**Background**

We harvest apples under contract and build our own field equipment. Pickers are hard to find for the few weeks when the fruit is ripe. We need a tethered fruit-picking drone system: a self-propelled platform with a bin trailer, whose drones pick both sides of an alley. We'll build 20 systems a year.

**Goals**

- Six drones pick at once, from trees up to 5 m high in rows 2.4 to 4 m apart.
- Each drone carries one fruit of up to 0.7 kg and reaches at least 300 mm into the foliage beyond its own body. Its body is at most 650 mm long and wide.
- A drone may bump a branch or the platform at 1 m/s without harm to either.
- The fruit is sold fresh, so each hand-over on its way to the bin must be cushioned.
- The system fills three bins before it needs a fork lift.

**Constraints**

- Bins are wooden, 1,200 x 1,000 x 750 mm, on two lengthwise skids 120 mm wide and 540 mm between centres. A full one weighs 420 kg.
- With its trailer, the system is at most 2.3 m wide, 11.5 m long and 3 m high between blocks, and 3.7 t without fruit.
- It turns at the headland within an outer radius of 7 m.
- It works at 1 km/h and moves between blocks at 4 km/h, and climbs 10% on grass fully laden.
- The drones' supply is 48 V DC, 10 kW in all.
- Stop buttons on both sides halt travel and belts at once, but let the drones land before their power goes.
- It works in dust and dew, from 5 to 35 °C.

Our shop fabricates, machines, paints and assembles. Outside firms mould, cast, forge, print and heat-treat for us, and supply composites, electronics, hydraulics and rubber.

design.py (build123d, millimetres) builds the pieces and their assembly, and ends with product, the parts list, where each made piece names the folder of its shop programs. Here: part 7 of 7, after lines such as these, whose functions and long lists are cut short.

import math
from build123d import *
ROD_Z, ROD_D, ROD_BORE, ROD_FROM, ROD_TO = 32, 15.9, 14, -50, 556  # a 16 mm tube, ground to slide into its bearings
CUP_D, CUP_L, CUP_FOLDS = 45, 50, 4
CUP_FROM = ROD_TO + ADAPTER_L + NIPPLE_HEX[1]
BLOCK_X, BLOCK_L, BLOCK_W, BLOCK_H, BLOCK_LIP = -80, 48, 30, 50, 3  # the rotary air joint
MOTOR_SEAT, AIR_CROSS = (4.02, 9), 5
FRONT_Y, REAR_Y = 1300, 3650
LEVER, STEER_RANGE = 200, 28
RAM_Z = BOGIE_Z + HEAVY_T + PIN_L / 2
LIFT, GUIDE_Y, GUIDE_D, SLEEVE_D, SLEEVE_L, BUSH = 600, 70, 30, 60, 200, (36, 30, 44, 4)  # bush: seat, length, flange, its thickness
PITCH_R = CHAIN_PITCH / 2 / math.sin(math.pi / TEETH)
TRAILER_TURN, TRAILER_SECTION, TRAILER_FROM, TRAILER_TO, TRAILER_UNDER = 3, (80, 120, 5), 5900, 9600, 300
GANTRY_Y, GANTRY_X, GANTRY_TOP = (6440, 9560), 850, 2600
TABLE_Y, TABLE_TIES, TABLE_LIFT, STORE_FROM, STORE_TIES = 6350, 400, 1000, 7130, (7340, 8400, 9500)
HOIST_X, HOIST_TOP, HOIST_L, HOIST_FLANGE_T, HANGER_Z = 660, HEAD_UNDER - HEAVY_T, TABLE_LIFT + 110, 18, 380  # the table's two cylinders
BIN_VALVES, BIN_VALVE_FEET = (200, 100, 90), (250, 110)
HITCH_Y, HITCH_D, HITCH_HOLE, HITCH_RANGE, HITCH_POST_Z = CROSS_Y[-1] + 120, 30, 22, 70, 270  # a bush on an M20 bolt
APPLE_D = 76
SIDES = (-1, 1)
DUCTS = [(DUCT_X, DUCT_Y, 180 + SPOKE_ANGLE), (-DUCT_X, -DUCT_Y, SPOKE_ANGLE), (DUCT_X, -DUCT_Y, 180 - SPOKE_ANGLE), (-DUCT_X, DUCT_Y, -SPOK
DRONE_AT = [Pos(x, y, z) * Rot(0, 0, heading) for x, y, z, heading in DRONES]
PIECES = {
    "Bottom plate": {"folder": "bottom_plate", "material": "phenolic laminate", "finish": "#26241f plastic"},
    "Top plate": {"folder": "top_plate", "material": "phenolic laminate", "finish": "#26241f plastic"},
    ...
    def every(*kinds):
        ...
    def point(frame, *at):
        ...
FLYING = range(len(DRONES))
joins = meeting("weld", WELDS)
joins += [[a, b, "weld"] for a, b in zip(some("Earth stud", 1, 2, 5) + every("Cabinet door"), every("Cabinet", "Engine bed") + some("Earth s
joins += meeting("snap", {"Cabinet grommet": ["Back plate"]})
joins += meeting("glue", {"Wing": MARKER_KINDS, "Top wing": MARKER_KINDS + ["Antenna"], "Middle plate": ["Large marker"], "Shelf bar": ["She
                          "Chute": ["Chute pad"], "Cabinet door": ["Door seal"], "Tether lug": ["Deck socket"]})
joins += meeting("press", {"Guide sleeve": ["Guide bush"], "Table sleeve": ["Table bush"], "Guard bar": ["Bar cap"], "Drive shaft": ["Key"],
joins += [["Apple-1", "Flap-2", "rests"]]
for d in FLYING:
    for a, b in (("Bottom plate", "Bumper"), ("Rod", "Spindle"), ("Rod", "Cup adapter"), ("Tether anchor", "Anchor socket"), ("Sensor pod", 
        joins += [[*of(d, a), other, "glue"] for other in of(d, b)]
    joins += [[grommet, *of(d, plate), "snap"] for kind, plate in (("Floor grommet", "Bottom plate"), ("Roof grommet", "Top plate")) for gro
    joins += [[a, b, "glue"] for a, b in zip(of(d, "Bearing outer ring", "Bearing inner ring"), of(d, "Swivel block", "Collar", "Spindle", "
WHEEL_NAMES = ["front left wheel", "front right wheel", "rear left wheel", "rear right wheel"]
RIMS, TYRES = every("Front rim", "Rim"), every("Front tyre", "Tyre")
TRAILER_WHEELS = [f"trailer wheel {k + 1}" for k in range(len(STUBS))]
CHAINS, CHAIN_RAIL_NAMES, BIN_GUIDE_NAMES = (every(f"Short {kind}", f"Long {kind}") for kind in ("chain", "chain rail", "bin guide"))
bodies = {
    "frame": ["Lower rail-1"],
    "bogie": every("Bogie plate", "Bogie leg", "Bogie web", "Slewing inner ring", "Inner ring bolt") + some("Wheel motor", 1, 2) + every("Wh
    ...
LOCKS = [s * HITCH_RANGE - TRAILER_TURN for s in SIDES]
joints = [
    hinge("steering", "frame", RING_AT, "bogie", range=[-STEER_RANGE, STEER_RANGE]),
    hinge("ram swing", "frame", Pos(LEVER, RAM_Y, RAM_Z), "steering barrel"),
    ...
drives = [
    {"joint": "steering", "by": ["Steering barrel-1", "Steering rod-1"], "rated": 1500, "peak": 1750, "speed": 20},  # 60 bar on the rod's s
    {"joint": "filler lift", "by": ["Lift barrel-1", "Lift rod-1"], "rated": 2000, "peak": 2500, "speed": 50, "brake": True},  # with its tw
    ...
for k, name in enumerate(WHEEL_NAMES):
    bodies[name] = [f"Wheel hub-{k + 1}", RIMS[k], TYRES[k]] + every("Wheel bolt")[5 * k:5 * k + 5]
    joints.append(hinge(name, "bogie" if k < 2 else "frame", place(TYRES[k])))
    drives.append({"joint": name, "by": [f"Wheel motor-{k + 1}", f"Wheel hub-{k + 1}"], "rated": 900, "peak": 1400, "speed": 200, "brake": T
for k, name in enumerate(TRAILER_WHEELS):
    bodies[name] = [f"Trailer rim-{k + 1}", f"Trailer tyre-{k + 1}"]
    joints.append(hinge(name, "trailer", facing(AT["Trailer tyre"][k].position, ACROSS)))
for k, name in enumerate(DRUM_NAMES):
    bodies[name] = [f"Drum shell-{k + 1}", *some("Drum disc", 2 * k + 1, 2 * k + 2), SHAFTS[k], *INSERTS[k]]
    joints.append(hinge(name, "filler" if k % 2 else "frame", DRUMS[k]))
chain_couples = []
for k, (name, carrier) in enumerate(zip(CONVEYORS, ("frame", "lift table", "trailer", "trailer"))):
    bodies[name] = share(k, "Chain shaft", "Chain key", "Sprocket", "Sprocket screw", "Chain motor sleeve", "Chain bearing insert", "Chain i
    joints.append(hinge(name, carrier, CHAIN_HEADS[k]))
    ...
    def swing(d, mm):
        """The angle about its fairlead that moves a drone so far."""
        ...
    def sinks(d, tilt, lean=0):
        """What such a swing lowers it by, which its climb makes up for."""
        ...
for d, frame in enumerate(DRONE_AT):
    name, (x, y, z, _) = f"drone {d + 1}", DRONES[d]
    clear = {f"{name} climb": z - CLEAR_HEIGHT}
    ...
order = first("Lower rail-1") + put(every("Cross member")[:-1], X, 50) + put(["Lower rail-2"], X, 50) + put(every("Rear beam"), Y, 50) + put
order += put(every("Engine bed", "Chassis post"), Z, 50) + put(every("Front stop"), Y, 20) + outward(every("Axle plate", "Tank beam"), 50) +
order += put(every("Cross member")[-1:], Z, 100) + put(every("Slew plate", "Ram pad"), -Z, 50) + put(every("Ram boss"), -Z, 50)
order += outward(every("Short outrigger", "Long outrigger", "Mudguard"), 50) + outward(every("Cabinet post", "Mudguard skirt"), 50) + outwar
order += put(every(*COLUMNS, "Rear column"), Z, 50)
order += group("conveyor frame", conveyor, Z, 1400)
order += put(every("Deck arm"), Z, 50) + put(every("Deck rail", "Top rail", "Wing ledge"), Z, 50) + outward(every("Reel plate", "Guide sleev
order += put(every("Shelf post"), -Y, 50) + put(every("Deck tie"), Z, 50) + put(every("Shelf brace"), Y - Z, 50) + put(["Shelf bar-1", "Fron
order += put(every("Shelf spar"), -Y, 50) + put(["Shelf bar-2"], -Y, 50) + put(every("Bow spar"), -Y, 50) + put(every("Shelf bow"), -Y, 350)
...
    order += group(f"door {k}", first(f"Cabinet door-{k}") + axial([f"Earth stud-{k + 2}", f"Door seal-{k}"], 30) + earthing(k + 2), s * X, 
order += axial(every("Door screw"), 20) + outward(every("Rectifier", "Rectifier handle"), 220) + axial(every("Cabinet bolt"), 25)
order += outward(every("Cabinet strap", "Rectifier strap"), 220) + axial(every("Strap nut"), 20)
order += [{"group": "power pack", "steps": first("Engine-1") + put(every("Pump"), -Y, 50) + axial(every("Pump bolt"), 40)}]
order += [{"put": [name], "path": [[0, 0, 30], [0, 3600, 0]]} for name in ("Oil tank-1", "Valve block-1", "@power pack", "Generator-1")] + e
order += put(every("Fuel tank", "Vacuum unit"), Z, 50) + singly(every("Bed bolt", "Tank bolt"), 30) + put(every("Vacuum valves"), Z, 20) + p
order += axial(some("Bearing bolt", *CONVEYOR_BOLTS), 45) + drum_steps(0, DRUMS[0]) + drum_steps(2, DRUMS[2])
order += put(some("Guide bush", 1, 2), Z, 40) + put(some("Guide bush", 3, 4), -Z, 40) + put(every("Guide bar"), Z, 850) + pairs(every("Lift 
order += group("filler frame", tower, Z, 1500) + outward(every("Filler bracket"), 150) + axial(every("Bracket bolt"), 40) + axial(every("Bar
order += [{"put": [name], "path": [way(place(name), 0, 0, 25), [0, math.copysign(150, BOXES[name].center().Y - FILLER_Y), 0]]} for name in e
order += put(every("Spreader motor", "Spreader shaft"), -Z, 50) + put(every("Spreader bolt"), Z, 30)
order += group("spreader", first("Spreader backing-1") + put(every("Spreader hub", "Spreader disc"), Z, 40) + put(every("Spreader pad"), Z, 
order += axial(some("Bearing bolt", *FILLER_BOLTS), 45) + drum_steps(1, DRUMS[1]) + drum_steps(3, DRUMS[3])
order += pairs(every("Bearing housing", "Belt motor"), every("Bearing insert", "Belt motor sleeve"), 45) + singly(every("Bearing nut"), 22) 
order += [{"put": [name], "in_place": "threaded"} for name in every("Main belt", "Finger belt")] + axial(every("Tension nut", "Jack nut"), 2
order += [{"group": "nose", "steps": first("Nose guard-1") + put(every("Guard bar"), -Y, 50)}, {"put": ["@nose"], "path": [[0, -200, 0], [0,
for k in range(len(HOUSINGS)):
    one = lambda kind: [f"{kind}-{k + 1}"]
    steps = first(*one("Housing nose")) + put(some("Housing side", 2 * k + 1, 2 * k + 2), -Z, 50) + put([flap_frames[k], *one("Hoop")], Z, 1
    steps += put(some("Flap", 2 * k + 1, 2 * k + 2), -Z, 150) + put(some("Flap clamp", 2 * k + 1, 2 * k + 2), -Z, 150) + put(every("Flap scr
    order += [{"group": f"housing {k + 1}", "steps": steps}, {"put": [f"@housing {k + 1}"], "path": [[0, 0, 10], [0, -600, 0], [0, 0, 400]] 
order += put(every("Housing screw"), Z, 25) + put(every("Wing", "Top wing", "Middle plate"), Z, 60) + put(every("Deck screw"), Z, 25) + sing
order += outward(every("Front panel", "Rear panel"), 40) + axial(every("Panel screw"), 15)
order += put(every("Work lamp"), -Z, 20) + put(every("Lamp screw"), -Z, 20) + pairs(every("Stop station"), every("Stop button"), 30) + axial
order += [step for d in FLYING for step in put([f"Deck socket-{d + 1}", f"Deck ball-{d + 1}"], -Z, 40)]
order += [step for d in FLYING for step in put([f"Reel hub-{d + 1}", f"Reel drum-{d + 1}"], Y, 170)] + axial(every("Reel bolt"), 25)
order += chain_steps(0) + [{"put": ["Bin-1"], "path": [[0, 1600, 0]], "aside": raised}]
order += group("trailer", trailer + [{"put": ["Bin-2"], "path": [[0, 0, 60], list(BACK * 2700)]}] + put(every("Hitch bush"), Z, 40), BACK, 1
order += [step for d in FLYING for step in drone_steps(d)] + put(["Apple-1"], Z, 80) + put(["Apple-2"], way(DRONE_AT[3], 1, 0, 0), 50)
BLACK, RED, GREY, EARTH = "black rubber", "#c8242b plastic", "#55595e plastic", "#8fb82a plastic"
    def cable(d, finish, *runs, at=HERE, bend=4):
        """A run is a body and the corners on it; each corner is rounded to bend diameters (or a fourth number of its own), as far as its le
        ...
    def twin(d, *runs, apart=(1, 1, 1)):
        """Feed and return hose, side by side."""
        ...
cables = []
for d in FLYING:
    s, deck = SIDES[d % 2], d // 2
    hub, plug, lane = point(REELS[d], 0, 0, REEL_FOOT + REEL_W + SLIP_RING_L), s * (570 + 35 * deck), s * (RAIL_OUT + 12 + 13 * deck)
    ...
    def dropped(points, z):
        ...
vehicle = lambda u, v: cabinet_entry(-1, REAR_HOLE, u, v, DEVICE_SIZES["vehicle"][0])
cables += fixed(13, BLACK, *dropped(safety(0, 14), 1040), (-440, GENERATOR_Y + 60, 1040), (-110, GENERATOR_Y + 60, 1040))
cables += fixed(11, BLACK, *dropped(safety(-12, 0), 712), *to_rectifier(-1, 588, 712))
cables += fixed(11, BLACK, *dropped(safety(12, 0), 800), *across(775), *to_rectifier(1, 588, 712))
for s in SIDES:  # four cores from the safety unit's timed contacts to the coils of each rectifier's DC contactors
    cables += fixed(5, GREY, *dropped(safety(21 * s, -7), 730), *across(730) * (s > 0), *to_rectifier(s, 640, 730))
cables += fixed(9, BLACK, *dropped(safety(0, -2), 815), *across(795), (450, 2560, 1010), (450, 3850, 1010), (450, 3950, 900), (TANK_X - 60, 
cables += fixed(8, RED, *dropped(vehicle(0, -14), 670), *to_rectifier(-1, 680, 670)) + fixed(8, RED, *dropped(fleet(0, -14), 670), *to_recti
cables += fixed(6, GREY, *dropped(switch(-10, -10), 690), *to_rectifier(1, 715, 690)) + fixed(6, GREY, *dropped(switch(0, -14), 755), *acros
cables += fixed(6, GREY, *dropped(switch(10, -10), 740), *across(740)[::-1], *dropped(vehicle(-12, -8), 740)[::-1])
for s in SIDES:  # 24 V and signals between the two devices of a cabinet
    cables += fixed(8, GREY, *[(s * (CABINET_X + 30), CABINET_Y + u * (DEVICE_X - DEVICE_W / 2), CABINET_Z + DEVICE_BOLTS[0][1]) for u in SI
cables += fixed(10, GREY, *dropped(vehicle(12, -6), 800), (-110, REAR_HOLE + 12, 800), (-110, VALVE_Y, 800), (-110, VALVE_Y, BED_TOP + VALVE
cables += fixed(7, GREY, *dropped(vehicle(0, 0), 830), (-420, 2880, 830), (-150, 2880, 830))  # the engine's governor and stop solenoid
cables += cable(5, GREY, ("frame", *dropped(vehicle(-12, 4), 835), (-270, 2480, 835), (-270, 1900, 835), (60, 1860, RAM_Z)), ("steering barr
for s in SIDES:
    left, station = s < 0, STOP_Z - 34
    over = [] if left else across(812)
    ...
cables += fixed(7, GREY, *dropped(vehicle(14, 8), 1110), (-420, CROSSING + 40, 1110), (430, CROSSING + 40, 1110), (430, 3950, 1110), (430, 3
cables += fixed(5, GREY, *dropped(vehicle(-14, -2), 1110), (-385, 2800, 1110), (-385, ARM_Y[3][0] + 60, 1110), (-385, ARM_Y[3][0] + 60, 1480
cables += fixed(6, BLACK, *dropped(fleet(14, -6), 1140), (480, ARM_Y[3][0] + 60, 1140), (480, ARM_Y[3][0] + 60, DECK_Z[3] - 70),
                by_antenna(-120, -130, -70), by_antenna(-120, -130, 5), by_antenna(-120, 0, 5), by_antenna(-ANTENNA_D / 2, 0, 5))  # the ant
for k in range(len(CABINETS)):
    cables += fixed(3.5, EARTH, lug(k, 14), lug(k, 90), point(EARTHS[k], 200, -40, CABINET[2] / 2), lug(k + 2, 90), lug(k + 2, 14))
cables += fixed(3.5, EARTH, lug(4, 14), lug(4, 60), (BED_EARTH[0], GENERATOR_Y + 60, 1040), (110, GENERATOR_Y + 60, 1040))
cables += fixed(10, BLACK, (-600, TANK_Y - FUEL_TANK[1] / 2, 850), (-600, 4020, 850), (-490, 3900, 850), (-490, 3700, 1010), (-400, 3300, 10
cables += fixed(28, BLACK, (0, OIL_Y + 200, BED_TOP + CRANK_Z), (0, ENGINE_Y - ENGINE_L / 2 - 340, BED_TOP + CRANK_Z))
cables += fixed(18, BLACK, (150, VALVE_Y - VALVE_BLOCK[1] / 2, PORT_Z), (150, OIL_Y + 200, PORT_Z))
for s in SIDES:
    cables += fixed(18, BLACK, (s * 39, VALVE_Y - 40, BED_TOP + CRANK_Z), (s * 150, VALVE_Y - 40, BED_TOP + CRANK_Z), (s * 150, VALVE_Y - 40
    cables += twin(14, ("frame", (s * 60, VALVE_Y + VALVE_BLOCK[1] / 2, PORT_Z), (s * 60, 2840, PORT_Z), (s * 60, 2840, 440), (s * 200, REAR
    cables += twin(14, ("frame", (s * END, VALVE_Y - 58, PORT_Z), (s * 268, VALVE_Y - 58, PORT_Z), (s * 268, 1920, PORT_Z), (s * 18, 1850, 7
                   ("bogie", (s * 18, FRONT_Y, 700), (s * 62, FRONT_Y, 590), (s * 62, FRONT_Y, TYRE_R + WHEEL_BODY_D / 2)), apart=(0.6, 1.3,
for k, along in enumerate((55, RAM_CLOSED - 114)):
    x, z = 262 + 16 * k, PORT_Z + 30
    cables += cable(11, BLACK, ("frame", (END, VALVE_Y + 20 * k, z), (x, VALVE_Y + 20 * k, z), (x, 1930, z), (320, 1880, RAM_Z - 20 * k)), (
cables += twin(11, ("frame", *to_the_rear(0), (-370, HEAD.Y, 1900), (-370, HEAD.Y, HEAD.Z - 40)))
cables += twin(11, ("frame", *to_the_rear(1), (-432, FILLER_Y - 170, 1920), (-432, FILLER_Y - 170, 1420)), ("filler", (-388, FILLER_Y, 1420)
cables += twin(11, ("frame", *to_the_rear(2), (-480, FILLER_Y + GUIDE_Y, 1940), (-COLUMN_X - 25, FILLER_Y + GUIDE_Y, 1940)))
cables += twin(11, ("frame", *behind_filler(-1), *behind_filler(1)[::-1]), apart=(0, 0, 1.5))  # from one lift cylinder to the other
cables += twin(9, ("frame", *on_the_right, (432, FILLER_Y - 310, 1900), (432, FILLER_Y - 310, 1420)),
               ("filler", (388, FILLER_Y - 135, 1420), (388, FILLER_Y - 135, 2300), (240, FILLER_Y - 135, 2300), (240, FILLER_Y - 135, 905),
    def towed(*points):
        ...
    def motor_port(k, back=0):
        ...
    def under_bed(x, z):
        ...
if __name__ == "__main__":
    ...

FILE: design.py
    BIN_PORT_Z, BIN_FRONT, BIN_REAR = TRAILER_UNDER + 55, GANTRY_Y[0] - BIN_VALVES[1] / 2, GANTRY_Y[0] + BIN_VALVES[1] / 2
    along_drawbar = lambda x: towed((x, 4500, 320), (x, 5600, 320), (3 * x, 5850, 385), (3 * x, 6050, 385), (3 * x, 6200, BIN_PORT_Z), (3 * x, BIN_FRONT, BIN_PORT_Z))
    cables += twin(11, ("frame", *under_bed(-22, 490), (-100, 3800, 490), motor_port(0, 200), motor_port(0)), apart=(1.3, 0, 1.3))
    # The trailer's hoses and lead pass over the hitch bolt, so that a turn doesn't draw them tight
    cables += twin(13, ("frame", *under_bed(16, 470), (110, 3800, 470), (75, HITCH_Y - 80, 450), (0, HITCH_Y, 440)), ("trailer", *along_drawbar(20)), apart=(1.3, 0, 1.3))
    cables += cable(7, GREY, ("frame", *dropped(vehicle(0, 8), 430), (-200, 2900, 415), (-110, 3800, 440), (-75, HITCH_Y - 80, 420), (0, HITCH_Y, 405)), ("trailer", *along_drawbar(-18)))
    for s in SIDES:
        up_post = [(s * 80, BIN_REAR, BIN_PORT_Z), (s * 80, 6570, BIN_PORT_Z), (s * 200, 6570, 270), (s * 800, 6500, 270), (s * 800, 6500, 1460), (s * HOIST_X, 6520, 1460), (s * HOIST_X, GANTRY_Y[0] + 25, 1460)]
        cables += cable(11, BLACK, ("trailer", *towed(*up_post)))
    cables += cable(5, GREY, ("trailer", *towed((95, BIN_REAR, 385), (95, 6540, 385), (200, 6540, 285), (812, 6485, 285), (812, 6485, 1500), (HOIST_X + 60, GANTRY_Y[0], 1500), (HOIST_X + 25, GANTRY_Y[0], 1500))))  # the table's sensor
    cables += twin(11, ("trailer", *towed((-40, BIN_REAR, BIN_PORT_Z), (-40, 6620, BIN_PORT_Z), (-200, 6620, 270), (-850, 6560, 270), (-850, 6500, 500), (-850, 6500, 1100), (-780, 6900, 1100))),
                   ("lift table", *towed((-580, 6900, 570), (-560, 6420, 570), (-400, 6420, 470), (-100, 6420, 470)), motor_port(1, 150), motor_port(1)), apart=(1, 1, 1.3))
    to_the_tail = lambda x, z: [(x, BIN_REAR, BIN_PORT_Z), (x, 6620, BIN_PORT_Z), (x + 70, 6690, 385), (x + 70, 6880, 385), (-280, 7150, z)]
    cables += twin(11, ("trailer", *towed(*to_the_tail(0, 395), (-280, 9200, 395)), motor_port(2, 200), motor_port(2)), apart=(1.3, 0, 1.3))
    cables += twin(11, ("trailer", *towed(*to_the_tail(40, 350), (-280, 9300, 350), (-280, 9400, 270), (-850, 9480, 270), (-850, 9505, 500), (-850, 9505, 1480), (-700, 9420, 1470)), motor_port(3, 170), motor_port(3)), apart=(1.3, 0.6, 1.3))

    # ------------------------------------------------------------ at work
    def running(seconds):
        rotors = {f"drone {d + 1} rotor {k + 1}": (1 if k < 2 else -1) * 1700 * seconds for d in FLYING for k in range(len(DUCTS))}
        run = 400 * max(0, seconds - 4)
        bins = {"table lift": min(TABLE_LIFT, 250 * seconds), "empty bin in": run} | {name: round(math.degrees(run / PITCH_R)) for name in ("table chains", "rack chains")}
        return rotors | bins | {"main belt": -200 * seconds, "finger belt": 200 * seconds, "spreader": 200 * seconds, "filler lift": 50 * seconds}

    def flying(d, dx=0, dy=0, up=0, yaw=0, pitch=0, twist=0):
        name, tilt, lean = f"drone {d + 1}", swing(d, dx), swing(d, dy)
        return {f"{name} swing.tilt": tilt, f"{name} swing.lean": lean, f"{name} climb": -round(up + sinks(d, tilt, lean)), f"{name} attitude.turn": yaw, f"{name} attitude.tilt": pitch, f"{name} twist": twist}

    def picking(out, **more):
        return {joint: value for d in FLYING if d != 3 for joint, value in flying(d, dx=SIDES[d % 2] * out, **{k: v * SIDES[d % 2] if k in ("pitch", "yaw") else v for k, v in more.items()}).items()}

    show = [
        {"move": running(1.5) | {"roll": 200, "steering": 10} | picking(300, up=100, pitch=5) | flying(3, dx=60, dy=480, up=30, yaw=40), "seconds": 1.5, "steady": True},
        {"move": running(2.5) | {"roll": 200, "steering": 0} | picking(300, up=100, twist=180) | flying(3, dx=60, dy=480, up=-65, yaw=40), "seconds": 1, "steady": True},
        {"move": running(4) | {"roll": 400, "steering": -10} | picking(150, up=250, pitch=-8, twist=-30) | flying(3, dx=450, dy=100, up=200, yaw=40), "seconds": 1.5, "steady": True},
        {"move": running(6) | {"roll": 700, "steering": 0} | picking(100, up=-100, yaw=-160) | flying(3, dx=450, dy=-100, up=700, yaw=-140), "seconds": 2, "steady": True},
    ]

    product = {
        "name": "Tethered fruit-picking drone system",
        "yearly": 20,
        "pieces": PIECES,
        "bodies": bodies,
        "joins": joins,
        "joints": joints,
        "drives": drives,
        "loops": [{"between": ["steering rod", "bogie"], "at": [LEVER, FRONT_Y, RAM_Z], "axis": [0, 0, 1]}],
        "couples": [{"follows": "tail drum", "drive": "main belt", "between": ["Drum shell-1", "Drum shell-3"], "belt": "Main belt-1"},
                    {"follows": "lower filler drum", "drive": "finger belt", "between": ["Drum shell-2", "Drum shell-4"], "belt": "Finger belt-1"}, *chain_couples],
        "stops": [*[{"joint": "hitch.turn", "at": lock, "between": ["Drawbar-1", "Clevis plate-1"]} for lock in LOCKS],
                  {"joint": "full bin out", "at": 0, "between": ["Bin-1", "Front stop-1"]},
                  {"joint": "table lift", "at": 0, "between": ["Chain tie-1", "Stand-1"]}, {"joint": "table lift", "at": TABLE_LIFT, "between": ["Table bush-1", "Bar lug-3"]},
                  {"joint": "filler lift", "at": 0, "between": ["Filler bracket-1", "Guide bush-1"]}, {"joint": "filler lift", "at": LIFT, "between": ["Filler bracket-3", "Guide bush-3"]}],
        "rolls": {"along": [0, -1, 0], "wheels": [list(pair) for pair in zip(WHEEL_NAMES + TRAILER_WHEELS, TYRES + every("Trailer tyre"))]},
        "balances": True,
        "tools": [{"on": f"Cup-{d + 1}", "at": point(frame, CUP_FROM + CUP_L + APPLE_D / 2, 0, ROD_Z), "payload_kg": 0.7} for d, frame in enumerate(DRONE_AT)],
        # One full bin under the filler, one on the table and two in the store, and two empty ones on the rack
        "carries": [{"on": CHAIN_RAIL_NAMES[2 * k:2 * k + 2], "newtons": load} for k, load in enumerate((4100, 4100, 8200, 1100))],
        "cables": cables,
        "order": order,
        "show": show,
        "spec": {"grams": 3020000, "volts": 48, "watts": 10000,
                 "flows": [{"of": "air", "bar": 0.6, "in": point(DRONE_AT[0], CUP_FROM, 0, ROD_Z), "out": point(DRONE_AT[0], BLOCK_X, 0, -10), "bore": AIR_CROSS - 1}]},  # the bar is below ambient
    }
